**Background**

Drainage contractors must film the inside of buried sewers before they repair them. They need a cable-fed, wheeled pipe inspection robot with a camera that can be raised. A two-person crew lowers it through a manhole and drives it from a van. The van's reel exists already. It gives 60 V DC and at most 255 W over 120 m of tether, 7 mm thick, with two 1.5 mm² cores and an aramid braid. Data share the cores.

**Goals**

- Enter DN150 clay pipes, whose bore may be as small as 146 mm, and also work in larger pipes.
- Change between pipe sizes on site with hand tools, without opening any sealed space.
- Put the lens on the pipe's axis from DN200 to DN400.
- Show the whole wall: turn endlessly about the pipe's axis, and look at least 120° to either side of straight ahead.
- Full-HD pictures, with 10x zoom ahead and a second view to the rear.
- At least 30 W of lighting in the larger pipes.
- Drive at 15 m/min, climb a wet 30° slope, and drag 40 N of tether on the level.
- Carry an optional 0.3 kg laser gauge on the camera.

**Constraints**

- 12 kg at most, for one person to lift.
- 850 mm long at most, with the cable's protection, to turn in a manhole.
- IP68 at 10 m of water, in sewage and grit.
- The tether's end must stand a pull of 2.5 kN when a stuck robot is winched out.
- The lowering rope ends in a hook of 5 mm wire.
- 200 robots a year. Works cost €9,000 at most without the reel, and €30,000 at most for all tooling.

---

**Getting into a 146 mm bore**

The smallest pipe fixes the cross-section, so I start there. A wheel 90 mm across, standing 51 to 65.5 mm from the middle plane and tapering outward, keeps both sides' tyres within a circle of about 144. Between them fits a hull 81 wide and 57 high, with gear covers out to 100.

Larger pipes need more height and track. Wheels of 114 mm stack outboard of the small ones, on an M14 stub at each hub. Their outer corner lies 98 out and 42 from the axle line, so they need a bore of at least 2 × √(98² + 42²) = 213 mm. At an axle pitch of 100 two of them would overlap, so they go on the front and rear hubs and the middle hubs stay bare.

**Driving six hubs from a narrow hull**

At the brief's limits, 12 kg on 30° needs 12 × 9.81 × 0.5 = 59 N. With 40 N of tether that makes 99 N, or 99 × 0.057 / 2 = 2.8 N m a side on large wheels. A motor for each hub is the obvious layout, but the room inside is 65 wide and a suitable gearmotor is 108 long. Two 50 W gearmotors therefore lie lengthwise, and each turns its front axle through a 14:21 bevel pair. That gives 3 N m rated and 4.6 peak a side. Each bevel pinion has two bearings of its own, so that the gearhead gives torque only.

A chain to the other axles would need tensioning in a room that I want to keep shut. Five equal spur gears of module 1 and 50 teeth span the two pitches exactly, turn all three axles the same way and lie in a pocket 5.9 deep. The peak tooth force is 4.6 / 0.025 = 184 N. The gears are 42CrMo4.

The axles are 316, because they stand in sewage. Their seal tracks are ground and hard-chromed against grit.

**Lifting a camera that stays level**

In DN400, on large wheels, the pipe's axis lies 127 mm above the axles. Folded, the lens stands at 18, so I need 109 of rise. A telescopic mast has about 41 mm between lid and crown in the small pipe, which means at least three moving stages with wipers in grit. A single arm fits, but it tilts the roll axis with it. I choose a parallelogram: one broad milled arm and one slim stainless link.

The link's length comes from the folded pose. The head must hang ahead of the nose, and at 150 mm the carrier's flange clears the nose rib by 4 mm. The full 90° then gives 150 of rise.

Head and gauge are estimated at 2.6 kg, so the arm needs 2.6 × 9.81 × 0.15 = 3.8 N m. A 10 W gearmotor and a single-start worm on a 36-tooth quadrant give 8. The worm's lead angle, atan(3.93 / (π × 15)) = 4.8°, holds the lift without a brake only above a friction of about 0.08, to be tested with shaking; otherwise the motor needs one. A 180 N gas spring on a lever of up to 14.6 mm pushes the arm up with as much as 2.6 N m.

**A head that comes off shut**

Two 13 mm gearmotors with slip clutches move the camera. The roll drive gives 0.6 N m and turns endlessly through a 12-way slip ring. The swivel gives 0.3 N m over ±135°. The gauge, held 60 mm off axis, asks for 0.3 × 9.81 × 0.06 = 0.18 N m of either.

Most of the light sits in a ring round the roll housing, which is too big for DN150. I could split the ring, but that adds a seam to seal. Instead the camera plugs onto the roll shaft with a key and two lock screws. It pulls off sealed, the ring slides off forward and its plug goes on a parking socket. Then the camera goes back on.

**Keeping sewage out**

Ten metres of water is 1.0 bar. I charge the hull, the roll unit and the camera with dry gas to 1.2 bar, so that a small leak blows outward. The lid then sees about 69 × 299 mm × 0.12 MPa = 2.5 kN, or 177 N on each of fourteen M3 screws. Lid and gear covers lie metal to metal over O-rings. Most smaller covers use flat gaskets, cut to narrow lands on the widest faces.

The tooling budget settles the process. There are 25 designs in 6061, and €30,000 over 25 is €1,200 each, which buys no casting die. They are milled or turned from solid, and inside corners carry cutter radii. Anodising them isn't in the model yet. One gear cover and one cheek design each serve both sides. Plain sheet pieces are laser-cut. The tooling money goes into moulds for two tyres and the boot. Motors, bevels, worm quadrant, bearings, seals, slip ring, cameras and converter are bought.

**Cable, assembly and service**

The tether has 240 × 0.0175 / 1.5 = 2.8 Ω. At 4.2 A the crawler gets 48 V and 203 W, and the reel gives 252 W. Copper at 40 °C would raise that to 259 W, over the 255 allowed, so the controller must then dim the lamps. A 240 W converter makes 24 V.

The tether's braid is potted in a steel cone that bears on a step in the plug shell. A ring with an M30 thread holds the shell to the tail. At 2.5 kN each of the four M4 tail screws carries 625 N. The rope's hook goes round a bar in a steel plate above it.

Two 5 mm leads climb the lift, one in the arm's channel and one through an eye on the link. Both slide as it folds.

Axles, gears and covers go on the hull first, then the drives and boards. The lid is built aside with the whole lift drive. Its six leads have loops that let it lie beside the open hull while plugged in. For the roll unit, a tube through the empty rear seat backs the front bearing's inner ring while the shaft is pressed in.

**What holds and what doesn't**

- 146 mm bore: met at rest, by about 1.5 mm at the hood's top corners. Offset pipe joints are to be tested.
- Change on site: met, without opening a sealed room.
- Lens on axis, DN200 to DN400: met; it ranges from 18 to 168 mm above the axles, against 39 on small wheels in DN200 and 127 on large ones in DN400.
- View: met, endless roll and ±135°. Friction of the swivel's O-rings must stay within the 0.12 N m left over, to be tested.
- Pictures: met by the bought cameras, 2.1 megapixels each, with 10x zoom ahead. Their stream over 120 m of tether is to be tested.
- Lighting: met, 42 W from the 24 V rail; LED heat in air is to be worked out.
- Speed: met. At the full tread radius it is 22.8 m/min on small wheels and 28.8 on large, but in 146 mm the small tyres bear on their taper, where the motors' plain winding would give about 14.8. The wheel motors therefore have a winding 15% faster: that gives 14.8 × 1.15 = 17.0 and keeps the 3 N m rated, at 15% more current, while the peak is 5.3 / 1.15 = 4.6 N m a side instead of 5.3.
- Slope and tether: torque met; the slope takes 1.7 of 3 N m a side, before seal drag. Grip is to be tested; 30° alone needs a friction of 0.58, and 40 N on the level needs 0.41 at 10 kg.
- Gauge: torque met for the lift; to be tested for roll and swivel, with their friction.
- Mass: met by estimate, about 10 kg; to be weighed.
- Length: met, 766 mm from guard to boot.
- IP68 at 10 m: to be tested, above all the lamp ring, which has no gas behind its gasket.
- 2.5 kN: met in a straight pull by the shell's step, 85 MPa against a yield of 205, and the tail screws, 71 against at least 210; the potted braid and its cone are to be tested.
- Hook: met, with a 6 mm deep pocket under the bar.
- Cost: not costed. Quotes at 200 a year must show the €9,000 a robot and the €30,000 of tooling before release. Milling without dies, shared left and right pieces and only two wheel motors serve it.

Some weak spots stay open. An axle's bearings stand only 12.6 mm apart. With 12 kg on the outer tread of one large wheel, 88 out, as on a stone, the outer bearing carries 118 × 51.7 / 12.6 = 484 N, about half its static rating, so a hard drop on one wheel can dent it. It needs a larger bearing, or the buyer's limit for a drop, which I don't have yet. Only 0.8 mm of metal stands outside the gear covers' O-ring groove, which must be thickened or knock-tested. The lift shaft's hexagon has 0.04 mm of play in the worm quadrant, which is about 1.3 mm each way at the head. The worm's backlash adds 0.7, so a bounce can knock the hood on a 146 mm bore's crown; the hexagon must be clamped or fitted closer. The lead on the link bends to an estimated 3.6 diameters, tighter than most catalogue cables allow in motion, so it must be a high-flex type and be tested. The wheel motors' bridges would overheat if their peak current of 2.7 A were held, so the controller allows it for 1 s in any 10. Otherwise it holds each motor to the 2.7 × 3 / 4.6 = 1.8 A that the rated torque takes, which makes (1.8 / 2.7)² = 44% of the heat. How warm the bridges get in the shut hull is to be tested.

design.py (build123d, millimetres) builds the pieces and their assembly, and ends with product, the parts list, where each made piece names the folder of its shop programs. Its other words: bodies: what moves as one, the first standing still; joins: how the copies of a body hold; joints: a tree, each at 0 in the pose drawn; loops: pins that close a linkage; couples: gears, screws, belts and cables; rolls: how it runs on the floor; cables: drawn only; order: each copy with the way it comes from, and how far; show: about six seconds of the product at work; along: threaded on before the wire is fixed; yearly: how many are made in a year; spec: the ratings, loads, sizes and flows of such a product; drives: what moves each axis; tools: tool points with their payload. Part 1 of 5:

FILE: design.py
"""Tethered sewer inspection crawler for DN150 and up: six driven hubs, a parallelogram lift and a roll-and-swivel zoom camera.

x is the crawler's left, y points aft, z up. Chassis sizes count from the middle axle, head sizes from where the roll and
swivel axes cross. What sits on an axle is built along z, with z its distance from the crawler's middle plane.
"""
from functools import cache
from math import acos, atan2, cos, degrees, hypot, pi, radians, sin, tan

from build123d import *


X, Y, Z = Vector(1, 0, 0), Vector(0, 1, 0), Vector(0, 0, 1)
SIDES = (1, -1)
CUT = Mode.SUBTRACT
DOWN, UP = (Align.CENTER, Align.CENTER, Align.MAX), (Align.CENTER, Align.CENTER, Align.MIN)

# ---------------------------------------------------------------- standards
COARSE = {1.6: 0.35, 2: 0.4, 2.5: 0.45, 3: 0.5, 4: 0.7, 5: 0.8, 6: 1}
CLEAR = {1.6: 1.8, 2: 2.4, 2.5: 2.9, 3: 3.4, 4: 4.5, 6: 6.6}
COUNTERBORE = {1.6: 3.3, 2: 4.2, 2.5: 5, 3: 6}
CAP_HEAD = {1.6: (3, 1.5), 2: (3.8, 1.5), 2.5: (4.5, 2), 3: (5.5, 2.5), 4: (7, 3)}  # head, key
BEARING_W, WIDE_BEARING_W, SEAT_FIT, JOURNAL_FIT = 5, 6, 0.01, 0.006  # M7 and k5
BEARINGS = {"688": (8, 16, 10.6, BEARING_W), "6801": (12, 21, 14.9, BEARING_W), "6803": (17, 26, 19.9, BEARING_W),
            "6900": (10, 22, 13.8, WIDE_BEARING_W), "719/8": (8, 19, 11.5, WIDE_BEARING_W)}  # bore, outside, inner ring, width
TIGHT, BUSH_TIGHT = 0.02, 0.04  # holes for pins, and for the lift's bushes, are so much under size
DOWEL_L, DOWEL_IN = 8, 4.3  # the housings' dowels, and how far they are pressed in
GAP, GASKET_T = 0.5, 0.6  # a flat gasket is squeezed from 0.6 to 0.5
GASKET_LAND, ROLL_LAND, GASKET_PAD, GASKET_CORNER = 2.5, 3.5, 9, 0.5  # on wide faces it is a narrow land, with a pad round each screw
STOP_GAP, THICK_GASKET_T = 0.75, 1  # where metal sets the gap, the sheet is thicker, so that its tolerance leaves a squeeze
V_RING_D, V_RING_W = 30, 6  # seat and fitted width of a VA-30
BOARD_T, LED_BOARD_T = 1.6, 0.8
THIN_CORD, THIN_W, THIN_DEEP = 1, 1.3, 0.75  # the O-ring and its groove where a wall is narrow: 25 % squeeze, 81 % fill
KEY_CORNER = 1.6  # of a milled D hole
PORT, PORT_PITCH = 8, 1  # glands and fill ports are M8 x 1
VALVE_L, VALVE_HEAD, FILL_THREAD, FILL_PLUG_H = 6, 2.5, 5, 5.5  # the fill plug screws into the valve's M5 port
TWIN_PORT, TWIN_PITCH, TWIN_LEAD = 12, 1.5, 1.75  # the twin lead's gland is M12 x 1.5, with a hole this far to each side
PIN_D, PIN_SHOULDER, PIN_THREAD = 5, 10, 5  # precision shoulder screw, M4
PRESSURE_ANGLE = 20

# ---------------------------------------------------------------- chassis
AXLE_Z, PITCH = 57, 100
HULL_X, HULL_Z, NOSE_Y, REAR_Y = 40.5, 28.5, -122, 190
TIP_Y, TIP_Z, TIP_BACK, WING_X = 141, 13, 131, 35
NOSE_RIBS, RIB_ROOT = [(13, 3, 21, 8), (6.5, 6, 13, 4)], 2.9  # half width, proud, top, corner
ROOM_X, ROOM_FRONT, ROOM_REAR, ROOM_R = 32.5, -117.5, 178, 6.5
LEDGE_Z, FLOOR_Z, WELLS, WELL_LINK = -18, -22, [(-56, 46), (54, 126), (134, ROOM_REAR)], 22
CORD, CORD_OUT, CORD_W, CORD_DEEP = 1.5, 1.85, 2, 1.15  # the lid's O-ring and its groove
COVER_FACE, COVER_OUT, COVER_EDGE, COVER_FLAT, COVER_CHAMFER = HULL_X, 50, 48, 17, 2.5
COVER_SCREWS = [(y, s * 22.5) for y in (-75, -25, 25, 75) for s in SIDES] + [(e * 130.5, s * 21) for e in SIDES for s in SIDES]
COVER_SEAT = 44.5
COVER_CORD_R = 27.05  # the covers lie on the hull metal to metal, over an O-ring that runs round the gears
AXLES, IDLERS = (-PITCH, 0, PITCH), (-PITCH / 2, PITCH / 2)
GEAR_TEETH, GEAR_IN, GEAR_W, GEAR_ROOM, GEAR_FLOOR = 50, 41, 5, 52.4, 46.4  # module 1
INNER_BEARING, BOSS_X, SEAL_W = 33.3, 56.2, 4
INNER_SHOULDER = INNER_BEARING + WIDE_BEARING_W
HUB_BACK, HUB_FACE, HUB_D, WEB_FACE = 57, 60, 42, 63
STUB, STUB_PITCH, STUB_START, STUB_END = 14, 1, 61.5, 68.5  # M14 x 1, for stacked wheels; its end keeps 3 mm from a 146 bore
HUB_SCREWS, DRIVE_PIN = [(13.5, 0), (-13.5, 0)], (10, 10)
AXLE_FLAT, BEVEL_FLAT, AXLE_END, BEVEL_BACK = 5.1, 4, 23, 32
SMALL_R, SMALL_IN, SMALL_OUT = 45, 51, 65.5  # the tyres lie within a circle of 144; a DN150 clay pipe has 146 at least
LARGE_R, LARGE_IN, LARGE_OUT, ADAPTER_FACE, RIM_FLOOR, NUT_SEAT = AXLE_Z, 67, 98, 74, 77.5, 78
RIM_SCREW_R, TREADS, TYRE_EDGE = 21.5, 16, 1.2
MOTOR_X, MOTOR_Y, MOTOR_SEAT, MOTOR_PCD, MOUNT_FRONT, MOUNT_FOOT = 14.5, -65.5, -68.3, 19, -82, 7
BEVEL_MODULE, BEVEL_TEETH, PINION_TEETH, BEVEL_HUB, BEVEL_SCREW = 1.5, 21, 14, 9, 15  # the set screw counts from the apex
MOUNT_SCREWS = [(0, -90), (0, -102)]
MODEM_Y, CONVERTER_Y, MAIN_Y = -12, 156, 90
MODEM_SCREWS = [(s * 24, e * 29) for s in SIDES for e in SIDES]
MODEM_SPACER, SUMP_Z, SUMP_ARMS = 1, -25, (19, 24)  # the modem stands on four nylon spacers, 4 mm over a sump
BRICK, CONVERTER_SCREWS, CONVERTER_H = (58, 37), [(23.6, 13.1), (-23.6, -13.1)], 12.7  # a quarter brick and its inserts
BRICK_IN, BRICK_OUT = [[(s * 25.4, e * 7.62) for e in SIDES] for s in SIDES]  # a quarter brick's pins
BRICK_PINS, BRICK_SPACER = [(BRICK_IN, 1, 1.2), (BRICK_OUT, 1.5, 2)], 2.5  # spots, pin, hole in the input board
INPUT_Z, INPUT_SOCKETS = FLOOR_Z + CONVERTER_H + BRICK_SPACER, {"tether": (1, 4.5), "supply": (-13, -9), "modem": (14, -13)}
TETHER_PEG, TETHER_PEG_D = (INPUT_SOCKETS["tether"][0], INPUT_SOCKETS["tether"][1] + 1.7), 3  # the peg of a Micro-Fit 3.0 socket
MAIN_SIZE, MAIN_SCREWS = (62, 88), [(s * 26.5, e * 40) for s in SIDES for e in SIDES]
MAIN_SOCKETS = {"supply": (-12, 30), "left": (11.5, -32.5), "right": (-11.5, -32.5), "lift": (13, 32), "camera": (-26.5, 22), "roll": (-26.5, -2),
                "lamp": (26.5, -26), "rear": (26.5, 24), "angle": (26.5, -12), "modem": (0, -23)}

# guard
GUARD_D, GUARD_Z, GUARD_R = 6, -36.5, 10  # hard-drawn rod
GUARD_PATH = [(22, -97), (22, -126), (41, -151), (41, -303)]  # the left half
FOOT_Y, FOOT_L, FOOT_SIDE, FOOT_SCREWS = -108, 20, 7.5, [(-7.5, -5), (-7.5, 5)]
FOOT_BOTTOM, FOOT_SEAT, FOOT_CHAMFER = 4 - SMALL_R, -35.5, 1  # 4 mm off the floor on the small wheels

# tail
TAIL_Z, TAIL_HALF, TAIL_FLAT, TAIL_FLANGE, TAIL_END = -6, 19, 20, 198, 266
TAIL_LUG_Y, TAIL_LUG, TAIL_LUG_X = 230, (13, 8), 21.5
TOW_ENDS, TOW_HALF, TOW_T, TOW_EYE, TOW_SCREWS = (200, 286), 15, 3, (229, 262), [(0, 208), (0, 222)]
EYE_HALF, EYE_CORNER, TOW_BAR, HOOK_END, HOOK_FLOOR = 6, 3, (239, 244), 254, 14  # the hook passes under the eye's bar, in a pocket that drains aft
TAIL_SCREWS = [(s * 24, e * 13) for s in SIDES for e in SIDES]
SOCKET_Y, SOCKET_L, LOCK, LOCK_PITCH, LOCK_D, LOCK_FLUTES = 236, 14, 30, 1.5, 38, 10  # M30 x 1.5
BOOT_START, BOOT_END, TETHER_D = 282, 460, 7
ANCHOR_SEAT, SOCKET_SEAL, PLUG_COLLAR, PLUG_KEY, PLUG_KEY_L = 290, 233, 271, 12.2, 18
GROMMET_L, GROMMET_ROOM = 9, 14  # squeezed from 12 to 11, the grommet grows to 12 long and fills 85 % of its pocket
SHELL_NOSE, INSERT_SEAT, INSERT_LUG = 250.5, 252, 3  # the tether's insert stands on its flange, with its lug in line with the key pin

# lid
LID_TOP, LID_UNDER, DECK_Y, DECK_Z = 33.5, 23.5, -60, 41
LID_SCREWS = [(s * 37.7, y) for s in SIDES for y in (-118, -68, -18, 32, 82, 140, 182)]  # each clear of the covers' O-rings
TROUGH_Z, TROUGH_END = 26, 93  # the folded arm lies in it, 4 mm over its floor
GUTTER_X, GUTTER_Z = 8, 30  # drains the trough over the nose
SPOUT_X, SPOUT_Y, SPOUT_Z = 10, NOSE_Y - 2.5, 24.5  # the gutter ends in a tab that hangs over the nose
RIDGE_X, RIDGE_FRONT, RIDGE_Z, HORN_END, HORN_Z = (27, 33), -109, 36, -101, 40
RAIL_T, RAIL_Z, RAIL_H, RAIL_FRONT, RAIL_REAR, RAIL_SCREWS = 3, 36, 14, -54, 168, (100, 130)
DECK_GLANDS, TWIN_GLAND, DECK_PORT = [(-7, 110), (7, 110)], (22, 36), (26, 121)  # the twin gland stands further out and forward, where a spanner turns it
GLAND_ROOM, GLAND_SEAT = (15.5, 101.5, 118.5), 35  # the deck glands hang under the lid, where a socket reaches them
BOX_X, BOX_FRONT, BOX_REAR, BOX_TOP, BOX_CORNER, BOX_SIDE_SCREW, EYE_Z = 24, 129, 184, 58.5, 8, (142, 47), 49.5
BOX_ROOM, BOX_SEAT, BOX_RIM = (15, 140, 174), 35, 1.2
EYE_WINDOW, LED_WINDOW, PANE_SEAT, REAR_LED_X = 11, 8, BOX_REAR - 2, 10.5  # the rear camera and its LEDs lie behind sunk panes
BOX_SCREWS, BOX_DOWELS = [(s * x, y) for s in SIDES for x, y in ((11, 135), (18.5, 171))], [(s * 18.5, 152) for s in SIDES]

# ---------------------------------------------------------------- lift
LINK, LIFT_ANGLE, LIFT_TOP = 150, 64, 90  # folded flat to upright: 150 mm of rise
PIVOT, LINK_OFFSET = (82, 41), (39, 12.5)
LINK_PIVOT = (PIVOT[0] + LINK_OFFSET[0], PIVOT[1] + LINK_OFFSET[1])
ARM_X, ARM_FRONT, ARM_BACK, ARM_HUB, ARM_SLOT, ARM_PIN_X, ARM_FACET = 11, -11, 4.5, 8.5, 3, 5.6, 2
ARM_NOTCH, ARM_RELIEF_R, ARM_SIDE_SCREW = [(0, 7), (-27, -3.5), (-45, -3.5), (-53, ARM_BACK)], 16, (-139, -5.8)
ARM_WINDOW, ARM_RECESS, CHANNEL, CHANNEL_END = (7.2, -50, -22), (8.5, -4), (3.1, -9.5), -139  # half widths, with ends or floors
ARM_COVER_T, ARM_COVER_ENDS, ARM_COVER_SCREWS = 2, (-108, -55), [(s * 5.6, y) for s in SIDES for y in (-60, -103)]
LINK_T, LINK_W, LINK_BUSH, CLEVIS_IN, CLEVIS_OUT, CLEVIS_R = 4, 14, 7, 2.2, 7.8, 6.5
CLAMP_SCREWS, CLAMP_L, CLAMP_T = (-LINK / 2 - 4.5, -LINK / 2 + 4.5), 15, 4
CLAMP_CABLE, CLAMP_SLEEVE, CLAMP_EYE, CLAMP_EYE_L, CLAMP_HALF = (5.2, -10.6), 6.4, 4.8, 6, 5
CLAMP_TOP = -(LINK + CLAMP_L) / 2  # the eye stands at the clamp's upper end, which leaves the lead room to bend below it
TOWER_IN, TOWER_WALL, TOWER_OUT, TOWER_HALF, TOWER_TOP, POST_HALF, POST_CORNER = 11.5, 16.5, 33.7, 27.6, 51, 9.5, 5.5
TOWER_LAND, TOWER_ROOM, TOWER_ROOF, LIFT_SEAL_X, LIFT_BORE = 25.6, 31.5, 48.8, 8.5, 14
WET_BUSH_BORE = 10.1  # the polymer bush closes to 10 D11 as it is pressed in, and swells in water
WORM_MODULE, WORM_X, WORM_D, WORM_HALF, WHEEL_TEETH, WHEEL_W, WHEEL_R, WHEEL_HUB, HEX = 1.25, 21, 15, 10, 36, 8.8, 24, 7, 8  # one start
WORM_LEAD, WORM_CENTRES = pi * WORM_MODULE, (WORM_MODULE * WHEEL_TEETH + WORM_D) / 2
WORM_Z, OVERRUN = PIVOT[1] - WORM_CENTRES, 1  # so many degrees past each end of the lift, the wheel's flanks meet the tower's roof
SHAFT_END, LIFT_MAGNET = 24.6, 29.1
WORM_BOX, WORM_BOX_X, WORM_FLOOR, WORM_FOOT, WORM_FLANGE, WORM_SCREW, WORM_WIRE = 22, 11.3, -0.5, -4.5, 10, 13, (28.3, 68.5)
WORM_PILOT, WORM_SHIM, WORM_PLATE_T, WORM_PLATE_SINK = 1.5, 0.3, 4.5, 2.6  # the rear bearing stands out of its seat by the pilot
WORM_BOX_REAR = PIVOT[0] + WORM_BOX - WORM_PILOT
WORM_SHIM_SEAT, LIFT_MOTOR_Y = PIVOT[0] + WORM_BOX + WORM_SHIM, WORM_BOX_REAR + WORM_PLATE_T
WORM_BOX_SCREWS, WORM_PLATE_SCREWS, LIFT_MOTOR_PCD = [(16, 52), (27, 52), (4, 97.2)], [(WORM_X + s * 7, -1) for s in SIDES] + [(8.3, 17)], 18
STRUT_X, STRUT_EYE, STRUT_FOOT, STRUT_LUG = -20, (-14, 4), (-25, 34), -17.3

# ---------------------------------------------------------------- head
TOP_PIVOT = (182, 23)
DRUM_R, DRUM_BAND, DRUM_X, DRUM_SIDE_R, DRUM_SPLIT, DRUM_FACE = 44, 13, 24, 38, -12, -40
DRUM_ROOM, DRUM_FLOOR, DRUM_CORD_OUT = (20.5, 22.5, 8), 29, 1.65  # half width, half height and corner of the room
DRUM_SCREWS, DRUM_SEAT = [(s * 17.5, e * 30) for s in SIDES for e in SIDES], -19
STRAP_HALF, STRAP_PROUD, STRAP_FLARE, STRAP_WAIST = 4.5, 0.7, 6, 17.5
PANEL_ANGLE, PANEL_RIB, GAUGE_SOCKET = 50, (-STRAP_HALF, STRAP_HALF, -30, -3, 3), (4, 3.5, 4)  # the socket's place along the panel, diameter and depth
PANELS = [((-12, 12, -15, 16, 3), 0.9), ((-12, 12, -24, -10, 3), 0.45)]  # outline and depth of the panel, and of the lanes beside the strap
WINDOW, APERTURE, BEZEL_T = (18.5, 12.5, 6), (31, 19), 3  # half width, half height and corner of the window's opening
WINDOW_SEAT, WINDOW_T, WINDOW_RIM, WINDOW_PLAY = -34, 2.5, 1.85, 0.05  # the glass has a flange behind the cap's lip
BEZEL_SCREWS = [(s * 9, e * 17.5) for s in SIDES for e in SIDES]
PLATE_T, PLATE_SCREWS, ZOOM_SCREWS = 2, [(0, s * 18.5) for s in SIDES], [(s * 10, s * 10) for s in SIDES]
CHEEK_IN, CHEEK_OUT, CHEEK_Z, CHEEK_TOP, CHEEK_FRONT, CHEEK_NOSE, FORK_REAR = 25, 33, 31.5, 30.5, -37, -28.3, 77
NOSE_X, SHELL_X, PAD_X, CAP_FRONT = 44.5, 43.5, 45, -45
SHELL_BLEND, SHELL_CHAMFER, CAP_BROW, CAP_SEAM = 8, 1.2, 25, 0.6
SHELL_ENDS, SHELL_HALF, SHELL_ROOM, SHELL_FLOOR = (-28, 76), 27.8, (-22, 68, 18.3), 41.8
SHELL_SCREWS, SHELL_END_SCREW, SHELL_SEAT = [(y, s * 23.2) for y in (-22, 25, 71) for s in SIDES], (72, 0), 36
BASE_FRONT, BASE_Z, TUNNEL, BASE_SCREWS = 45.5, 29, (50, 67, 19), [(y, s * 24) for y in (53, 63) for s in SIDES]
BASE_PORT_Y, BASE_DOWELS = 58.5, [(73.5, s * 18) for s in SIDES]
SPIGOT_D, SPIGOT_END, LOCK_Y, LOCK_R, CAMERA_KEY, CAMERA_PLUG_D = 30, 69.5, 73, 13.3, (14, -22), 12.5  # the camera plugs onto the roll shaft
CAMERA_SEAL, CAMERA_SOCKET, ROLL_WEB = 71.7, (73.5, 80.5), 82.5  # the socket stands on a web in the roll shaft
PLUG_SHANK, SOCKET_SHANK = (14, 6.3), (7.5, 2.9)  # diameter and flat of the D holes that clock plug and socket to the key
ROTOR_PLUG, ROTOR_ROOM, SOCKET_TAIL = (83, 90), 11, 86.5  # the slip ring plugs onto the socket's shank from behind
SWIVEL_MODULE, SWIVEL_TEETH, SWIVEL_PINION, SWIVEL_GEAR, TRUNNION_FLAT = 0.8, 42, 18, (33.6, 37.5), 5.2
SWIVEL_RANGE, STOP_R, STOP_D, STOP_DEEP, IDLER_SCREW = 135, 13.2, 2.5, 1.7, (4, 5)  # the stop and the idler's screw
SWIVEL_IDLER_Y = SWIVEL_MODULE * SWIVEL_TEETH
SWIVEL_MOTOR_Y = SWIVEL_IDLER_Y + SWIVEL_MODULE * (SWIVEL_TEETH + SWIVEL_PINION) / 2
SMALL_MOTOR_PCD, SMALL_MOTOR_WALL = 9.5, 3
HEAD_BOARD_Y, HEAD_BOARD_SIZE, HEAD_BOARD_SCREWS, HEAD_BOARD_X = 32, (42, 35), [(-16, 13.5), (17.5, -13.5)], 34.5
HEAD_SOCKETS = {"slip ring": (17.5, 2.9), "motor": (17.5, -6.5), "right cheek": (17.5, 12.7), "camera": (-17.5, -3.5), "left lamp": (-17.5, 5.5), "supply": (10.5, 7.5)}
CHEEK_WIRE, TRUNNION_BORE, SLEEVE_D, SLEEVE_FIT = (64, 13), 14.8, 17, 17.06
LED_PITCH, LED_POCKET, LED_GLASS, LED_DEEP, LED_MOUTH, GLASS_T = 13, 13.6, 16.7, 9, 0.8, 1.5
CAP_LED_X, CAP_LED_FLOOR, CAP_COLLAR, CAP_SCREWS, TEST_PORT_Y = 34.75, -31, -40.5, [(32, 20.5), (32, -20.5)], -34
ROLL_MODULE, ROLL_TEETH, ROLL_PINION, ROLL_GEAR, ROLL_FLAT, ROLL_SENSOR = 0.5, 82, 18, (102, 106), 7.7, (-14, 0)
ROLL_MOTOR_Z = ROLL_MODULE * (ROLL_TEETH + ROLL_PINION) / 2
ROLL_D, ROLL_SEAL, ROLL_BEARINGS, ROLL_CLIP = 68, 80.5, (85, 96), 106.5
ROLL_SCREWS = [(s * 22.5, 17.5) for s in SIDES] + [(s * 20, -20) for s in SIDES]
ROLL_DOWELS, SLIP_RING, WIRE_GROOVE = [(s * 28.5, 0) for s in SIDES], (92, 114), 5
LAMP_FRONT, LAMP_SPLIT, LAMP_REAR, LAMP_HALF, LAMP_FLAT, LAMP_CROWN, LAMP_LED_FLOOR, LAMP_LOCK = 81, 85, 97, 56, 31, (19, 58), 93.4, 93.5
LAMP_FACE_BORE, LAMP_GASKET_BORE, LAMP_CHAMFER = ROLL_D + 0.6, ROLL_D + 2.4, 0.6  # only the housing bears on the seat
LAMP_PAIR, LAMP_SOCKET, INDICATOR = (38.5, 34.3), (22.5, 38.4), (-48, 0)
LAMP_SCREWS = [(s * x, e * z) for x, z in ((21, 49.5), (50, 18)) for s in SIDES for e in SIDES] + [(0, 39), (0, -39)]
CARRIER_FRONT, CARRIER_FLANGE, NECK_X, NECK_Z, NECK_END, CAP_R, CAP_SCREW_R = 111, 118, 17, (16.5, 38), 171, 11, 8
HEEL_BACK, HEEL_RISE = 3, 9  # the flange's lower edge is bevelled behind, to swing past the lid's spout
NECK_ROOM, HOOD_REAR, HOOD_T, HOOD_TOP, HOOD_RAMP, HOOD_SLOPE = (10, 114, 159), 163, 3, 53.5, 134, 35
NECK_PORT, PARKING = (-19.5, 130.5, 27.3), (25, 26.5)
HOOD_PLATE, HOOD_PLATE_T, HOOD_PLATE_SCREWS = (2.5, 18), 2, [(s * 13, v) for s in SIDES for v in (6, 14.5)]  # along the ramp
HOOD_SCREWS, HOOD_GLANDS = [(s * 13.5, y) for y in (116, 126, 158.5) for s in SIDES], [(-7, 46), (7, 46)]
CARRIER_LUG = (TOP_PIVOT[0] + LINK_OFFSET[0], TOP_PIVOT[1] + LINK_OFFSET[1])


# ---------------------------------------------------------------- ways of drawing
def seat(d):
    """The radius of a bore that grips a ring of diameter d."""
    return (d - SEAT_FIT) / 2


def journal(d):
    """The radius of a shaft that grips a ring of bore d."""
    return (d + JOURNAL_FIT) / 2


def plan(z):
    """Sketch in (x, y), extrude upward."""
    return Plane.XY.offset(z)


def side(x):
    """Sketch in (y, z), extrude toward +x."""
    return Plane.YZ.offset(x)


def front(y):
    """Sketch in (x, z), extrude forward."""
    return Plane.XZ.offset(-y)


def axial(y):
    """Sketch in (z, x), extrude aft."""
    return Plane((0, y, 0), Z, Y)


def on_x(x, spots):
    return [(x, y, z) for y, z in spots]


def on_y(y, spots):
    return [(x, y, z) for x, z in spots]


def on_z(z, spots, y0=0):
    return [(x, y + y0, z) for x, y in spots]


def polar(r, count, start=0):
    return [(r * cos(radians(start + 360 * k / count)), r * sin(radians(start + 360 * k / count))) for k in range(count)]


def facing(spots, out):
    """A place at each spot, its z along out and its x upward where it can be."""
    across = X if abs(out.Z) > 0.99 else Z - out * out.Z
    return [Location(Plane(spot, across, out)) for spot in spots]


def patch(u0, u1, v0, v1, r=0, mode=Mode.ADD):
    with Locations(((u0 + u1) / 2, (v0 + v1) / 2)):
        RectangleRounded(abs(u1 - u0), abs(v1 - v0), r, mode=mode) if r else Rectangle(abs(u1 - u0), abs(v1 - v0), mode=mode)


def around(shape, out=0):
    """The patch of a centred shape (half width, half height, corner), grown by out."""
    u, v, r = (size + out for size in shape)
    return -u, u, -v, v, r


def discs(spots, d, mode=Mode.ADD):
    with Locations(*spots):
        Circle(d / 2, mode=mode)


def outline(corners, mode=Mode.ADD):
    turn = sum(a[0] * b[1] - b[0] * a[1] for a, b in zip(corners, corners[1:] + corners[:1]))
    Polygon(*(corners if turn > 0 else corners[::-1]), align=None, mode=mode)


def blend_inside(r):
    """Rounds the sketch's inside corners for the cutter."""
    shape = faces()[0]
    fillet([v for v in vertices() if sum(shape.is_inside((v.X + du, v.Y + dv, 0)) for du, dv in polar(0.05, 36, 3)) > 19], r)


def mirrored(half):
    """A closed outline from its half on the upper side of the first axis."""
    return half + [(u, -v) for u, v in half[::-1]]


def broken(profile):
    """A turned profile (r, along); a third figure chamfers that corner."""
    corners = []
    for before, here, after in zip(profile[-1:] + profile, profile, profile[1:] + profile[:1]):
        at = Vector(*here[:2])
        steps = [(Vector(*other[:2]) - at).normalized() * here[2] for other in (before, after)] if len(here) > 2 else [Vector()]
        corners += [((at + step).X, (at + step).Y) for step in steps]
    return corners


def turned(profile, axis="Z", mode=Mode.ADD):
    plane, about = {"X": (Plane((0, 0, 0), Y, -Z), Axis.X), "Y": (Plane.XY, Axis.Y), "Z": (Plane.XZ, Axis.Z)}[axis]
    with BuildSketch(plane) as section:
        outline(broken(profile))
    revolve(section.sketch, about, mode=mode)


def holes(spots, out, *steps, lead=0):
    """Stepped holes (diameter, depth) into the face that looks along out, with a lead-in at the first step."""
    with Locations(*facing(spots, out)):
        for d, depth in steps:
            Cylinder(d / 2, depth, align=DOWN, mode=CUT)
        if lead:
            Cone(steps[0][0] / 2, steps[0][0] / 2 + lead, lead, align=DOWN, mode=CUT)


def tapped(spots, out, m, grip, start=0):
    """Blind threads for a screw that enters by grip: the tap runs on past its tip, and the drill past the tap."""
    thread = round(start + grip + 1.6 * COARSE[m], 1)
    holes(spots, out, (m, thread), (m - COARSE[m], round(thread + 1.7 * COARSE[m], 1)))


def counterbored(spots, out, m, deep, through):
    holes(spots, out, (COUNTERBORE[m], deep), (CLEAR[m], through))


def countersunk(spots, out, m, through):
    holes(spots, out, (CLEAR[m], through), lead=(2.24 * m - CLEAR[m]) / 2)


def doweled(spots, out, d, deep):
    """Blind reamed holes; the drill runs on past the reamer."""
    holes(spots, out, (d, deep), (round(d - 0.2, 1), deep + 1.5))


def flatted(d, flat, sides=(1,), corner=0, mode=Mode.ADD):
    """A round section with a flat on one or both sides of the sketch's first axis."""
    with BuildSketch() as section:
        Circle(d / 2)
        for s in sides:
            patch(s * flat, s * d, -d, d, mode=CUT)
        if corner:
            fillet(section.vertices(), corner)
    add(section.sketch, mode=mode)


def spanner_flats(across, z0, z1):
    with BuildSketch(plan(z0)) as corners:
        Circle(across)
        RegularPolygon(across / 2, 6, major_radius=False, mode=CUT)
    extrude(corners.sketch, z1 - z0, mode=CUT)


def half_tooth(teeth, module, r, backlash):
    """Half the angle that an involute tooth spans at radius r."""
    def involute(at):
        angle = acos(min(1, module * teeth / 2 * cos(radians(PRESSURE_ANGLE)) / at))
        return tan(angle) - angle
    return (pi / 2 - backlash / module) / teeth + involute(module * teeth / 2) - involute(r)


def spur(teeth, module, backlash):
    """A spur gear's outline, with a tooth on the first axis."""
    root, tip = module * (teeth / 2 - 1.25), module * (teeth / 2 + 1)
    start = max(root, module * teeth / 2 * cos(radians(PRESSURE_ANGLE)))

    def flank(k, way, r):
        angle = 2 * pi * k / teeth + way * half_tooth(teeth, module, r, backlash)
        return r * cos(angle), r * sin(angle)
    edges = []
    for k in range(teeth):
        for way in SIDES:
            edges.append(Edge.make_three_point_arc(*[flank(k, way, r) for r in (start, (start + tip) / 2, tip)]))
            if start > root:
                edges.append(Edge.make_line(flank(k, way, root), flank(k, way, start)))
        edges += [Edge.make_line(flank(k, -1, tip), flank(k, 1, tip)), Edge.make_line(flank(k, 1, root), flank(k + 1, -1, root))]
    return Face(Wire(edges))


def toothed(teeth, module, z0, z1):
    """Cuts the gaps into a blank between z0 and z1."""
    with BuildSketch(plan(z0)) as gaps:
        Circle(module * (teeth / 2 + 3))
        add(spur(teeth, module, backlash(module)), mode=CUT)
    extrude(gaps.sketch, z1 - z0, mode=CUT)


def backlash(module):
    return 0.08 * module


def tip_r(teeth, module):
    """The blank is turned a little under the full tip."""
    return module * (teeth / 2 + 1) - 0.05


# ---------------------------------------------------------------- hull and running gear
def cord_path(out):
    """The room's outline, grown by out."""
    return -ROOM_X - out, ROOM_X + out, ROOM_FRONT - out, ROOM_REAR + out, ROOM_R + out


GEAR_SPOTS = [(y, 0) for y in AXLES + IDLERS]


def gear_cord(out):
    """The path of a cover's O-ring, grown by out: round the five gears, and inside the screws that stand between them."""
    with BuildSketch(mode=Mode.PRIVATE) as path:
        discs(GEAR_SPOTS, 2 * (COVER_CORD_R + out))
        blend_inside(hypot(PITCH / 4, COVER_SCREWS[0][1]) - COVER_CORD_R - out)
    return path.sketch


def foot_screws(z):
    return [(s * (GUARD_PATH[0][0] + x), FOOT_Y + y, z) for s in SIDES for x, y in FOOT_SCREWS]


RIB_FEET = [NOSE_Y, NOSE_Y - NOSE_RIBS[0][1]]


@cache
def make_hull():
    with BuildPart() as hull:
        with BuildSketch(side(-HULL_X)):
            outline(mirrored([(-TIP_Y, TIP_Z), (-TIP_BACK, HULL_Z), (REAR_Y, HULL_Z)]))
        extrude(amount=2 * HULL_X)
        # The nose lies back between two wings, and carries a stepped rib.
        with BuildSketch(plan(-HULL_Z)):
            patch(-WING_X, WING_X, -TIP_Y - 10, NOSE_Y, 6.5)
        extrude(amount=2 * HULL_Z, mode=CUT)
        for (half, proud, top, corner), foot in zip(NOSE_RIBS, RIB_FEET):
            with BuildSketch(front(foot)) as rib:
                patch(-half, half, -HULL_Z, top)
                fillet(rib.vertices().group_by(Axis.Y)[-1], corner)
            extrude(amount=foot - NOSE_Y + proud)
            fillet([e for e in hull.edges() if abs(e.center().Y - foot) < 0.01 and abs(e.center().X) < half + 0.01 and -HULL_Z + 1 < e.center().Z < top + 0.01], RIB_ROOT)
        with BuildSketch(plan(LEDGE_Z)):
            patch(*cord_path(0))
        extrude(amount=HULL_Z - LEDGE_Z, mode=CUT)
        with BuildSketch(plan(FLOOR_Z)):
            for y0, y1 in WELLS:
                patch(-ROOM_X, ROOM_X, y0, y1, ROOM_R)
            patch(-WELL_LINK, WELL_LINK, WELLS[0][0], ROOM_REAR)  # the main board lies on its four bare corners only
        extrude(amount=LEDGE_Z - FLOOR_Z, mode=CUT)
        with BuildSketch(plan(SUMP_Z)):
            patch(-SUMP_ARMS[0], SUMP_ARMS[0], *WELLS[0], ROOM_R)
            patch(-ROOM_X, ROOM_X, MODEM_Y - SUMP_ARMS[1], MODEM_Y + SUMP_ARMS[1], ROOM_R)
        extrude(amount=FLOOR_Z - SUMP_Z, mode=CUT)
        with BuildSketch(plan(HULL_Z)):
            patch(*cord_path(CORD_OUT + CORD_W / 2))
            patch(*cord_path(CORD_OUT - CORD_W / 2), mode=CUT)
        extrude(amount=-CORD_DEEP, mode=CUT)
        for s in SIDES:
            with BuildSketch(side(s * HULL_X)):
                add(gear_cord(THIN_W / 2))
                add(gear_cord(-THIN_W / 2), mode=CUT)
            extrude(amount=-s * THIN_DEEP, mode=CUT)
            holes(on_x(s * HULL_X, [(y, 0) for y in AXLES]), s * X, (25, HULL_X - INNER_SHOULDER), (18, 9))
            holes(on_x(s * INNER_SHOULDER, [(y, 0) for y in AXLES]), s * X, (22 - SEAT_FIT, WIDE_BEARING_W), lead=0.4)
            holes(on_x(s * HULL_X, [(y, 0) for y in IDLERS]), s * X, (8, 5.3), lead=0.3)
            tapped(on_x(s * HULL_X, [p for p in COVER_SCREWS if p[0] > NOSE_Y]), s * X, 3, 4)
            holes(on_x(s * HULL_X, [p for p in COVER_SCREWS if p[0] < NOSE_Y]), s * X, (3, 7))
        tapped(on_z(HULL_Z, LID_SCREWS), Z, 3, 5)
        tapped(on_z(LEDGE_Z, MOUNT_SCREWS), Z, 3, 5)
        tapped(on_z(LEDGE_Z, MAIN_SCREWS, MAIN_Y), Z, 3, 4.4)
        tapped(on_z(FLOOR_Z, MODEM_SCREWS, MODEM_Y) + on_z(FLOOR_Z, CONVERTER_SCREWS, CONVERTER_Y), Z, 3, 3.4)
        tapped(foot_screws(-HULL_Z), -Z, 3, 5)
        tapped([(x, REAR_Y, TAIL_Z + z) for x, z in TAIL_SCREWS], Y, 4, 6)
        holes([(0, REAR_Y, TAIL_Z)], Y, (14, REAR_Y - ROOM_REAR))
    return hull.part


COVER_OUTLINE = mirrored([(-TIP_Y, TIP_Z), (-TIP_BACK, HULL_Z), (TIP_BACK, HULL_Z), (TIP_Y, TIP_Z)])
IDLER_BOSS = GEAR_IN + GEAR_W + 0.05  # just clear of the bearing, so that the cover seats on the hull


@cache
def make_gear_cover():
    with BuildPart() as cover:
        with BuildSketch(side(COVER_FACE)):
            outline(COVER_OUTLINE)
        extrude(amount=COVER_OUT - COVER_FACE)
        chamfer(cover.edges().group_by(Axis.X)[-1].filter_by(Axis.Y, reverse=True), COVER_CHAMFER)
        with BuildSketch(front(TIP_Y)):
            outline(mirrored([(COVER_FACE, HULL_Z), (COVER_EDGE, HULL_Z), (COVER_OUT, COVER_FLAT)]))
        extrude(amount=2 * TIP_Y, mode=Mode.INTERSECT)
        for d, x in ((V_RING_D + 3, HUB_BACK - V_RING_W), (V_RING_D, BOSS_X)):
            with BuildSketch(side(COVER_OUT)):
                discs([(y, 0) for y in AXLES], d)
            extrude(amount=x - COVER_OUT)
        with BuildSketch(side(COVER_FACE)):
            discs(GEAR_SPOTS, GEAR_ROOM)
        extrude(amount=GEAR_FLOOR - COVER_FACE, mode=CUT)
        with BuildSketch(side(IDLER_BOSS)):
            discs([(y, 0) for y in IDLERS], 10.4)
        extrude(amount=GEAR_FLOOR - IDLER_BOSS)
        holes(on_x(IDLER_BOSS, [(y, 0) for y in IDLERS]), -X, (8, 2.6), lead=0.3)
        holes(on_x(GEAR_FLOOR, [(y, 0) for y in AXLES]), -X, (21 - SEAT_FIT, BEARING_W), (18, 10), lead=0.4)
        holes(on_x(BOSS_X, [(y, 0) for y in AXLES]), X, (22, SEAL_W), lead=0.4)
        counterbored(on_x(COVER_OUT, COVER_SCREWS), X, 3, COVER_OUT - COVER_SEAT, 10)
    return cover.part


CLIP_SEAT, CLIP_ROOM = GEAR_IN + 0.7, 21  # the circlip lies in a recess of the gear, and so has a land of 1.3 behind it
CLIP_X, SEAL_TRACK = CLIP_SEAT - 1.1, (7, GEAR_FLOOR + BEARING_W, HUB_BACK - 0.5)  # the track is ground and hard-chromed
AXLE_OUTER = [(journal(10), INNER_SHOULDER), (5.99, INNER_SHOULDER, 0.2), (5.99, CLIP_X), (5.75, CLIP_X), (5.75, CLIP_SEAT), (5.99, CLIP_SEAT),
              (5.99, GEAR_FLOOR - 0.3), (journal(12), GEAR_FLOOR), (journal(12), SEAL_TRACK[1]), (*SEAL_TRACK[:2], 0.3), SEAL_TRACK[::2], (SEAL_TRACK[0] + 0.5, HUB_BACK),
              (HUB_D / 2, HUB_BACK, 0.3), (HUB_D / 2, HUB_FACE, 0.3), (6.2, HUB_FACE), (6.2, STUB_START), (STUB / 2, STUB_START), (STUB / 2, STUB_END, 0.7), (2.5, STUB_END), (2.5, WEB_FACE), (0, WEB_FACE)]
AXLE = [(0, INNER_BEARING), (journal(10), INNER_BEARING, 0.5)] + AXLE_OUTER
DRIVE_AXLE = [(0, AXLE_END), (4.975, AXLE_END, 0.5), (4.975, BEVEL_BACK), (journal(10), INNER_BEARING)] + AXLE_OUTER


def axle(profile):
    with BuildPart() as shaft:
        turned(profile)
        with BuildSketch(plan(INNER_SHOULDER)):
            for s in SIDES:
                patch(s * AXLE_FLAT, s * 8, -6, 6)
        extrude(amount=GEAR_FLOOR - INNER_SHOULDER, mode=CUT)
        if profile[0][1] < INNER_BEARING:
            with BuildSketch(plan(AXLE_END)):
                for s in SIDES:
                    patch(s * BEVEL_FLAT, s * 6, -4, 4)
            extrude(amount=BEVEL_BACK - AXLE_END, mode=CUT)
        holes(on_z(HUB_FACE, HUB_SCREWS), Z, (3, HUB_FACE - HUB_BACK))
        holes(on_z(HUB_FACE, [DRIVE_PIN]), Z, (4 - TIGHT, HUB_FACE - HUB_BACK))
    return shaft.part


@cache
def make_axle():
    return axle(AXLE)


@cache
def make_drive_axle():
    return axle(DRIVE_AXLE)


GEAR_TIP = tip_r(GEAR_TEETH, 1)
AXLE_GEAR = [(4.5, CLIP_SEAT), (CLIP_ROOM / 2, CLIP_SEAT), (CLIP_ROOM / 2, GEAR_IN), (GEAR_TIP, GEAR_IN), (GEAR_TIP, GEAR_IN + GEAR_W), (7.3, GEAR_IN + GEAR_W), (7.3, GEAR_FLOOR), (4.5, GEAR_FLOOR)]
IDLER_GEAR = [(seat(16), GEAR_IN, 0.3), (GEAR_TIP, GEAR_IN), (GEAR_TIP, GEAR_IN + GEAR_W), (seat(16), GEAR_IN + GEAR_W, 0.3)]
IDLER_PIN = [(0, 35.5), (3.99, 35.5, 0.4), (3.99, HULL_X), (5, HULL_X), (5, GEAR_IN), (journal(8), GEAR_IN), (journal(8), GEAR_IN + GEAR_W - 0.3), (3.99, GEAR_IN + GEAR_W), (3.99, 48.3, 0.4), (0, 48.3)]


@cache
def make_axle_gear():
    with BuildPart() as gear:
        turned(AXLE_GEAR)
        with BuildSketch(plan(GEAR_IN)):
            flatted(12, AXLE_FLAT + 0.02, SIDES)
        extrude(amount=GEAR_FLOOR - GEAR_IN, mode=CUT)
        toothed(GEAR_TEETH, 1, GEAR_IN, GEAR_IN + GEAR_W)
    return gear.part


@cache
def make_idler_gear():
    with BuildPart() as gear:
        turned(IDLER_GEAR)
        toothed(GEAR_TEETH, 1, GEAR_IN, GEAR_IN + GEAR_W)
    return gear.part


def plain(profile, axis="Z"):
    """A piece that is only turned."""
    with BuildPart() as piece:
        turned(profile, axis)
    return piece.part


@cache
def make_idler_pin():
    return plain(IDLER_PIN)


def motor_screws(s):
    return [(s * MOTOR_X + u, v) for u, v in polar(MOTOR_PCD / 2, 4, 45)]


PINION_SEAT = MOUNT_FRONT + 2 * BEARING_W


@cache
def make_motor_mount():
    """Each bevel pinion runs in two bearings of its own, so that the gearhead gives torque only."""
    screws = motor_screws(1) + motor_screws(-1)
    with BuildPart() as mount:
        with BuildSketch(front(MOTOR_Y)):
            patch(-ROOM_X + 0.1, ROOM_X - 0.1, LEDGE_Z, 16.5, 2)
        extrude(amount=MOTOR_Y - MOUNT_FRONT)
        with BuildSketch(plan(LEDGE_Z)):
            patch(-5, 5, MOUNT_SCREWS[1][1] - 4.5, MOUNT_FRONT + 1)
        extrude(amount=MOUNT_FOOT)
        holes(on_y(MOUNT_FRONT, [(s * MOTOR_X, 0) for s in SIDES]), -Y, (26 - SEAT_FIT, 2 * BEARING_W), (23, 2 * BEARING_W + 0.5), lead=0.4)
        holes(on_y(MOTOR_Y, [(s * MOTOR_X, 0) for s in SIDES]), Y, (14, MOTOR_Y - PINION_SEAT), lead=0.4)
        counterbored(on_y(PINION_SEAT, screws), -Y, 3, MOTOR_SEAT - PINION_SEAT, MOTOR_Y - PINION_SEAT)
        holes(on_z(LEDGE_Z, MOUNT_SCREWS), -Z, (CLEAR[3], MOUNT_FOOT))
    return mount.part


# ---------------------------------------------------------------- wheels
SMALL_SEAT, LARGE_SEAT = [(36, SMALL_IN), (27.5, SMALL_OUT)], [(40, LARGE_IN), (36, LARGE_OUT)]
NUT_SLEEVE, NUT_FLATS, NUT_THREAD, NUT_TOP = 9, 24, (HUB_FACE + 1, STUB_END + 1.5), NUT_SEAT + 6
SMALL_RIM = [(HUB_D / 2 + 0.1, HUB_FACE), (HUB_D / 2 + 0.1, HUB_FACE - 2, 0.3), (24.5, HUB_FACE - 2), (33, SMALL_IN), *SMALL_SEAT, (26.3, SMALL_OUT), (26, WEB_FACE),
             (NUT_SLEEVE + 0.25, WEB_FACE), (NUT_SLEEVE + 0.25, HUB_FACE)]
LARGE_RIM = [(17, ADAPTER_FACE, 0.4), (27.5, ADAPTER_FACE), (31.5, LARGE_IN), *LARGE_SEAT, (34.3, LARGE_OUT), (33, 91), (26, RIM_FLOOR), (17, RIM_FLOOR)]
ADAPTER = [(NUT_SLEEVE, WEB_FACE, 0.4), (25.5, WEB_FACE, 0.6), (25.5, ADAPTER_FACE, 0.3), (16.98, ADAPTER_FACE), (16.98, NUT_SEAT, 0.4), (NUT_SLEEVE, NUT_SEAT, 0.4)]

WHEEL_NUT = [(STUB / 2, NUT_THREAD[0]), (NUT_SLEEVE - 0.05, NUT_THREAD[0], 0.4), (NUT_SLEEVE - 0.05, NUT_SEAT), (13.7, NUT_SEAT), (13.7, NUT_TOP, 1),
             (STUB / 2 + 0.25, NUT_TOP), (STUB / 2 + 0.25, NUT_THREAD[1]), (STUB / 2, NUT_THREAD[1])]


@cache
def make_small_rim():
    with BuildPart() as rim:
        turned(SMALL_RIM)
        countersunk(on_z(WEB_FACE, HUB_SCREWS), Z, 3, WEB_FACE - HUB_FACE)
        holes(on_z(WEB_FACE, [DRIVE_PIN]), Z, (4.1, WEB_FACE - HUB_FACE))
    return rim.part


@cache
def make_large_rim():
    with BuildPart() as rim:
        turned(LARGE_RIM)
        holes(on_z(RIM_FLOOR, polar(RIM_SCREW_R, 4)), Z, (CLEAR[3], RIM_FLOOR - ADAPTER_FACE))
    return rim.part


@cache
def make_wheel_adapter():
    with BuildPart() as adapter:
        turned(ADAPTER)
        holes(on_z(ADAPTER_FACE, polar(RIM_SCREW_R, 4)), Z, (3, ADAPTER_FACE - WEB_FACE))
        holes(on_z(WEB_FACE, [DRIVE_PIN]), -Z, (4.1, 7))
    return adapter.part


@cache
def make_wheel_nut():
    with BuildPart() as nut:
        turned(WHEEL_NUT)
        spanner_flats(NUT_FLATS, NUT_SEAT, NUT_TOP)
    return nut.part


def tyre(bed, r, band, crown, shoulder, groove, sipe):
    """A tyre that tapers outward to lie in the pipe's invert, with long grooves and short ones between them."""
    (_, z0), (_, z1) = bed
    with BuildPart() as rubber:
        with BuildSketch(Plane.XZ):
            with BuildLine():
                Polyline((shoulder, z1), bed[1], bed[0], (r - TYRE_EDGE, z0), (r, z0 + TYRE_EDGE), (r, band))
                ThreePointArc((r, band), crown, (shoulder, z1))
            make_face()
        revolve(axis=Axis.Z)
        width, deep = groove
        with BuildSketch(Plane.XZ) as section:
            with BuildLine():
                ThreePointArc((r - deep, band), (crown[0] - deep, crown[1]), (shoulder - deep, z1))
                Polyline((shoulder - deep, z1), (shoulder - deep, z1 + 1), (r + 2, z1 + 1), (r + 2, z0 - 1), (r - deep, z0 - 1), (r - deep, band))
            make_face()
        cutter = extrude(section.sketch, width / 2, both=True, mode=Mode.PRIVATE)
        with PolarLocations(0, TREADS):
            add(cutter, mode=CUT)
        width, inner, outer = sipe
        with BuildSketch(Plane.XZ) as section:
            outline([inner, outer, (r + 2, outer[1]), (r + 2, inner[1])])
        cutter = extrude(section.sketch, width / 2, both=True, mode=Mode.PRIVATE)
        with PolarLocations(0, TREADS, 180 / TREADS):
            add(cutter, mode=CUT)
    return rubber.part


@cache
def make_small_tyre():
    return tyre(SMALL_SEAT, SMALL_R, 54, (38.5, 60.5), 30, (2.5, 1.8), (3, (44.2, 53), (38, 62)))


@cache
def make_large_tyre():
    return tyre(LARGE_SEAT, LARGE_R, 76, (52.8, 88), 42, (3.2, 2.6), (2.4, (55.4, 70), (52.6, 90)))


# ---------------------------------------------------------------- guard and tail
GUARD_CORNERS = GUARD_PATH + [(-x, y) for x, y in GUARD_PATH[::-1]]


@cache
def make_guard():
    with BuildPart() as guard:
        with BuildLine() as path:
            FilletPolyline(*on_z(GUARD_Z, GUARD_CORNERS), radius=GUARD_R)
        with BuildSketch(Plane((*GUARD_PATH[0], GUARD_Z), X, -Y)):
            Circle(GUARD_D / 2)
        sweep(path=path.line)
    return guard.part


@cache
def make_guard_foot():
    with BuildPart() as foot:
        with BuildSketch(plan(FOOT_BOTTOM)):
            patch(-12, FOOT_SIDE, -FOOT_L / 2, FOOT_L / 2, 2)
        extrude(amount=-HULL_Z - FOOT_BOTTOM)
        chamfer(foot.edges().group_by(Axis.Z)[0], FOOT_CHAMFER)
        holes([(0, -FOOT_L / 2, GUARD_Z)], -Y, (GUARD_D + 0.1, FOOT_L), lead=0.3)
        counterbored(on_z(FOOT_BOTTOM, FOOT_SCREWS), -Z, 3, FOOT_SEAT - FOOT_BOTTOM, -HULL_Z - FOOT_BOTTOM)
        holes([(FOOT_SIDE, 0, GUARD_Z)], X, (4, FOOT_SIDE))
    return foot.part


TAIL = [(7, REAR_Y), (33, REAR_Y, 0.5), (33, TAIL_FLANGE, 0.5), (23, TAIL_FLANGE), (23, 251, 2), (13.9, 251), (13.9, 254), (LOCK / 2, 254), (LOCK / 2, TAIL_END, 1),
        (10, TAIL_END, 0.6), (10, SOCKET_Y), (8, SOCKET_Y, 0.6), (8, SOCKET_SEAL - 4), (7, SOCKET_SEAL - 5)]
PLUG_SHELL = [(7, INSERT_SEAT), (8, INSERT_SEAT), (8, SHELL_NOSE), (9.97, SHELL_NOSE, 0.5), (9.97, 257), (8.8, 257), (8.8, 259), (9.97, 259), (9.97, TAIL_END), (14.1, TAIL_END), (14.1, PLUG_COLLAR, 0.3),
              (11, PLUG_COLLAR), (11, BOOT_START), (10, BOOT_START), (10, 310, 1), (TETHER_D / 2 + 0.25, 310), (TETHER_D / 2 + 0.25, ANCHOR_SEAT + GROMMET_ROOM),
              (5.5, ANCHOR_SEAT + GROMMET_ROOM), (5.5, ANCHOR_SEAT, 0.4), (7, ANCHOR_SEAT)]
# The tether's aramid braid is splayed and potted in this cone, which passes 2.5 kN to the shell's step
TETHER_ANCHOR = [(TETHER_D / 2 + 0.25, ANCHOR_SEAT), (6.95, ANCHOR_SEAT, 0.3), (6.95, ANCHOR_SEAT - 18, 0.3), (6, ANCHOR_SEAT - 18), (TETHER_D / 2 + 0.25, ANCHOR_SEAT - 3)]
LOCK_RING = [(LOCK / 2, 254.5), (LOCK_D / 2, 254.5, 1), (LOCK_D / 2, 281, 1), (11.1, 281), (11.1, PLUG_COLLAR), (15.3, PLUG_COLLAR), (15.3, 267), (LOCK / 2, 267)]


@cache
def make_tail_housing():
    with BuildPart() as tail:
        turned(TAIL, "Y")
        with BuildSketch(side(-35)):
            for s in SIDES:
                patch(REAR_Y, TAIL_END, s * TAIL_FLAT, s * 35)
        extrude(amount=70, mode=CUT)
        for s in SIDES:
            with BuildSketch(side(s * TAIL_HALF)):
                patch(TAIL_FLANGE, TAIL_END, -TAIL_FLAT, TAIL_FLAT)
            extrude(amount=s * 10, mode=CUT)
            with BuildSketch(side(s * TAIL_HALF)):
                with Locations((TAIL_LUG_Y, 0)):
                    SlotOverall(*TAIL_LUG)
            extrude(amount=s * (TAIL_LUG_X - TAIL_HALF))
            holes([(s * TAIL_LUG_X, TAIL_LUG_Y - 2, 0)], s * X, (2, 3))
            holes([(s * TAIL_HALF, SOCKET_Y + SOCKET_L / 2, 0)], s * X, (4, TAIL_HALF - 8))
        with BuildSketch(front(REAR_Y)):
            Circle(11.6)
            Circle(9, mode=CUT)
        extrude(amount=-1.5, mode=CUT)
        holes(on_y(REAR_Y, TAIL_SCREWS), -Y, (CLEAR[4], TAIL_FLANGE - REAR_Y))
        holes([(0, TAIL_END, PLUG_KEY)], Y, (2.1, TAIL_END - PLUG_COLLAR + PLUG_KEY_L + 0.5))
        tapped(on_z(TAIL_FLAT, TOW_SCREWS), Z, 4, 7)
        with BuildSketch(plan(HOOK_FLOOR)):
            patch(-EYE_HALF, EYE_HALF, TOW_EYE[0], HOOK_END, EYE_CORNER)
        extrude(amount=TAIL_FLAT - HOOK_FLOOR, mode=CUT)
    return tail.part


@cache
def make_tow_plate():
    """It shields the lock ring, and takes the hook of the lowering rope."""
    with BuildPart() as plate:
        with BuildSketch(plan(TAIL_FLAT)) as blank:
            patch(-TOW_HALF, TOW_HALF, *TOW_ENDS)
            fillet(blank.vertices().group_by(Axis.Y)[-1], 10)
            fillet(blank.vertices().group_by(Axis.Y)[0], 2)
            for ends in zip(TOW_EYE, TOW_BAR):
                patch(-EYE_HALF, EYE_HALF, *ends, EYE_CORNER, CUT)
        extrude(amount=TOW_T)
        countersunk(on_z(TAIL_FLAT + TOW_T, TOW_SCREWS), Z, 4, TOW_T)
    return plate.part


@cache
def make_plug_shell():
    """Its key pin enters the tail before the lock ring's thread can start, and takes the tether's twist."""
    with BuildPart() as shell:
        turned(PLUG_SHELL, "Y")
        with BuildSketch(front(INSERT_SEAT)):
            patch(-INSERT_LUG / 2 - 0.04, INSERT_LUG / 2 + 0.04, 0, PLUG_KEY)
        extrude(amount=INSERT_SEAT - SHELL_NOSE, mode=CUT)
        holes([(0, TAIL_END, PLUG_KEY)], -Y, (2.05, PLUG_COLLAR - TAIL_END))
    return shell.part


@cache
def make_tether_anchor():
    return plain(TETHER_ANCHOR, "Y")


@cache
def make_lock_ring():
    with BuildPart() as ring:
        turned(LOCK_RING, "Y")
        with BuildSketch(front(281)):
            discs(polar(LOCK_D / 2 + 2.2, LOCK_FLUTES), 8.4)
        extrude(amount=21, mode=CUT)
    return ring.part


@cache
def make_boot():
    with BuildPart() as boot:
        with BuildSketch(Plane.XY):
            with BuildLine():
                Polyline((5, BOOT_END), (TETHER_D / 2, BOOT_END), (TETHER_D / 2, 400), (10.02, 325), (10.02, BOOT_START), (18, BOOT_START), (19, BOOT_START + 2), (19, 296))
                ThreePointArc((19, 296), (17.7, 314), (15.5, 332))
                ThreePointArc((15.5, 332), (8.2, 395), (5, BOOT_END))
            make_face()
        revolve(axis=Axis.Y)
    return boot.part


# ---------------------------------------------------------------- lid and deck
def chamfered_post(half, foot, top, corner):
    """A tower's outline about the lift's pivot."""
    y = PIVOT[0]
    return [(y - half, foot), (y + half, foot), (y + half, top - corner), (y + half - corner, top), (y - half + corner, top), (y - half, top - corner)]


@cache
def make_lid():
    with BuildPart() as lid:
        with BuildSketch(plan(HULL_Z)):
            patch(-HULL_X, HULL_X, NOSE_Y, REAR_Y, 2)
        extrude(amount=DECK_Z - HULL_Z)
        with BuildSketch(plan(LID_UNDER)):
            patch(*cord_path(-0.15))
        extrude(amount=HULL_Z - LID_UNDER)
        # The low foredeck keeps a ridge on each side, and the screws stand in notches.
        with BuildSketch(plan(LID_TOP)):
            patch(-50, 50, NOSE_Y - 10, DECK_Y)
            for s in SIDES:
                patch(s * RIDGE_X[0], s * RIDGE_X[1], RIDGE_FRONT, DECK_Y + 5, 2, CUT)
            with Locations(*[(x * 1.1, y) for x, y in LID_SCREWS if y > DECK_Y]):
                SlotCenterToCenter(0.2 * LID_SCREWS[0][0], 7)
            patch(-50, -25, PIVOT[0] - 8, PIVOT[0] + 8)
        extrude(amount=DECK_Z - LID_TOP, mode=CUT)
        with BuildSketch(side(-HULL_X)):  # each ridge ramps down from the deck, and ends in a horn
            outline([(RIDGE_FRONT, RIDGE_Z), (RIDGE_FRONT + HORN_Z - RIDGE_Z, HORN_Z), (HORN_END, HORN_Z), (HORN_END, RIDGE_Z),
                     (DECK_Y - DECK_Z + RIDGE_Z, RIDGE_Z), (DECK_Y, DECK_Z), (RIDGE_FRONT, DECK_Z)])
        extrude(amount=2 * HULL_X, mode=CUT)
        for foot, back in ((SPOUT_Z, NOSE_Y - 0.2), (HULL_Z, NOSE_Y)):
            with BuildSketch(plan(foot)):
                flare = SPOUT_X + back - SPOUT_Y
                outline([(-SPOUT_X, SPOUT_Y), (SPOUT_X, SPOUT_Y), (flare, back), (-flare, back)])
            extrude(amount=LID_TOP - foot)
        with BuildSketch(plan(GUTTER_Z)):
            patch(-GUTTER_X, GUTTER_X, SPOUT_Y, DECK_Y)
        extrude(amount=LID_TOP - GUTTER_Z, mode=CUT)
        with BuildSketch(plan(TROUGH_Z)):
            patch(-21, 21, -84, -42, 4.5)
            patch(-TOWER_IN, TOWER_IN, -50, PIVOT[0])
            patch(-TOWER_IN, LIFT_SEAL_X, 0, TROUGH_END, 3.2)
            patch(-29, 0, -12, PIVOT[0] + POST_HALF + 7, 4.5)
            patch(STRUT_X - 3.2, STRUT_X + 3.2, STRUT_FOOT[0] - 8, 0, 3)
        extrude(amount=DECK_Z - TROUGH_Z, mode=CUT)
        with BuildSketch(side(TOWER_IN)):
            outline(chamfered_post(TOWER_HALF, HULL_Z, TOWER_TOP, 2.5))
        extrude(amount=TOWER_OUT - TOWER_IN)
        with BuildSketch(plan(TROUGH_Z)):  # holds the lift shaft's seal, inboard of the bush
            reach = POST_HALF + TOWER_IN - LIFT_SEAL_X
            patch(LIFT_SEAL_X, TOWER_WALL, PIVOT[0] - reach, PIVOT[0] + reach)
            discs([(LIFT_SEAL_X, PIVOT[0] + e * reach) for e in SIDES], 2 * (TOWER_IN - LIFT_SEAL_X), CUT)
        extrude(amount=TOWER_TOP - TROUGH_Z)
        with BuildSketch(side(-TOWER_WALL)):
            outline(chamfered_post(POST_HALF, TROUGH_Z, PIVOT[1] + POST_HALF, POST_CORNER))
        extrude(amount=TOWER_WALL - TOWER_IN)
        with BuildSketch(plan(LID_UNDER)):  # the worm wheel's room, whose walls keep it on the shaft, and the angle sensor's beside it
            patch(TOWER_WALL, TOWER_LAND, PIVOT[0] - TOWER_HALF + 2, PIVOT[0] + TOWER_HALF - 2, 3.2)
            patch(TOWER_WALL, TOWER_ROOM, WORM_WIRE[1] - 3.5, PIVOT[0] + 9.5, 3.2)
        extrude(amount=TOWER_ROOF - LID_UNDER, mode=CUT)
        with BuildSketch(plan(LID_UNDER)):
            patch(-GLAND_ROOM[0], GLAND_ROOM[0], *GLAND_ROOM[1:], 4.5)
            patch(TOWER_IN + 3.5, ROOM_X - 3.5, -38, TWIN_GLAND[1] + TWIN_PORT * 3 / 4, 4.5)
        extrude(amount=GLAND_SEAT - LID_UNDER, mode=CUT)
        with BuildSketch(plan(LID_UNDER)):  # for the rear camera's lead
            patch(-13, 7, 144, 160, 4.5)
        extrude(amount=DECK_Z - LID_UNDER, mode=CUT)
        holes([(-TOWER_WALL, *PIVOT)], -X, (LIFT_BORE - BUSH_TIGHT, TOWER_WALL + TOWER_IN), (12 - BUSH_TIGHT, 2 * TOWER_WALL), lead=0.4)
        holes([(-HULL_X, *STRUT_FOOT)], -X, (PIN_D - TIGHT, HULL_X - TOWER_IN))
        holes(on_z(LID_TOP, LID_SCREWS), Z, (CLEAR[3], LID_TOP - HULL_Z))
        holes(on_z(DECK_Z, DECK_GLANDS + [DECK_PORT]), Z, (PORT, DECK_Z - LID_UNDER))
        holes(on_z(DECK_Z, [TWIN_GLAND]), Z, (TWIN_PORT, DECK_Z - LID_UNDER))
        doweled(on_z(DECK_Z, BOX_DOWELS), Z, 3.02, 4)
        counterbored(on_z(LID_UNDER, BOX_SCREWS), -Z, 3, BOX_SEAT - LID_UNDER, DECK_Z - LID_UNDER)
        tapped(on_z(LID_UNDER, WORM_BOX_SCREWS), -Z, 3, 6)
        for s in SIDES:
            tapped([(s * HULL_X, RAIL_FRONT, RAIL_Z)], s * X, 6, 7)
            tapped([(s * HULL_X, y, RAIL_Z) for y in RAIL_SCREWS], s * X, 3, 5)
    return lid.part
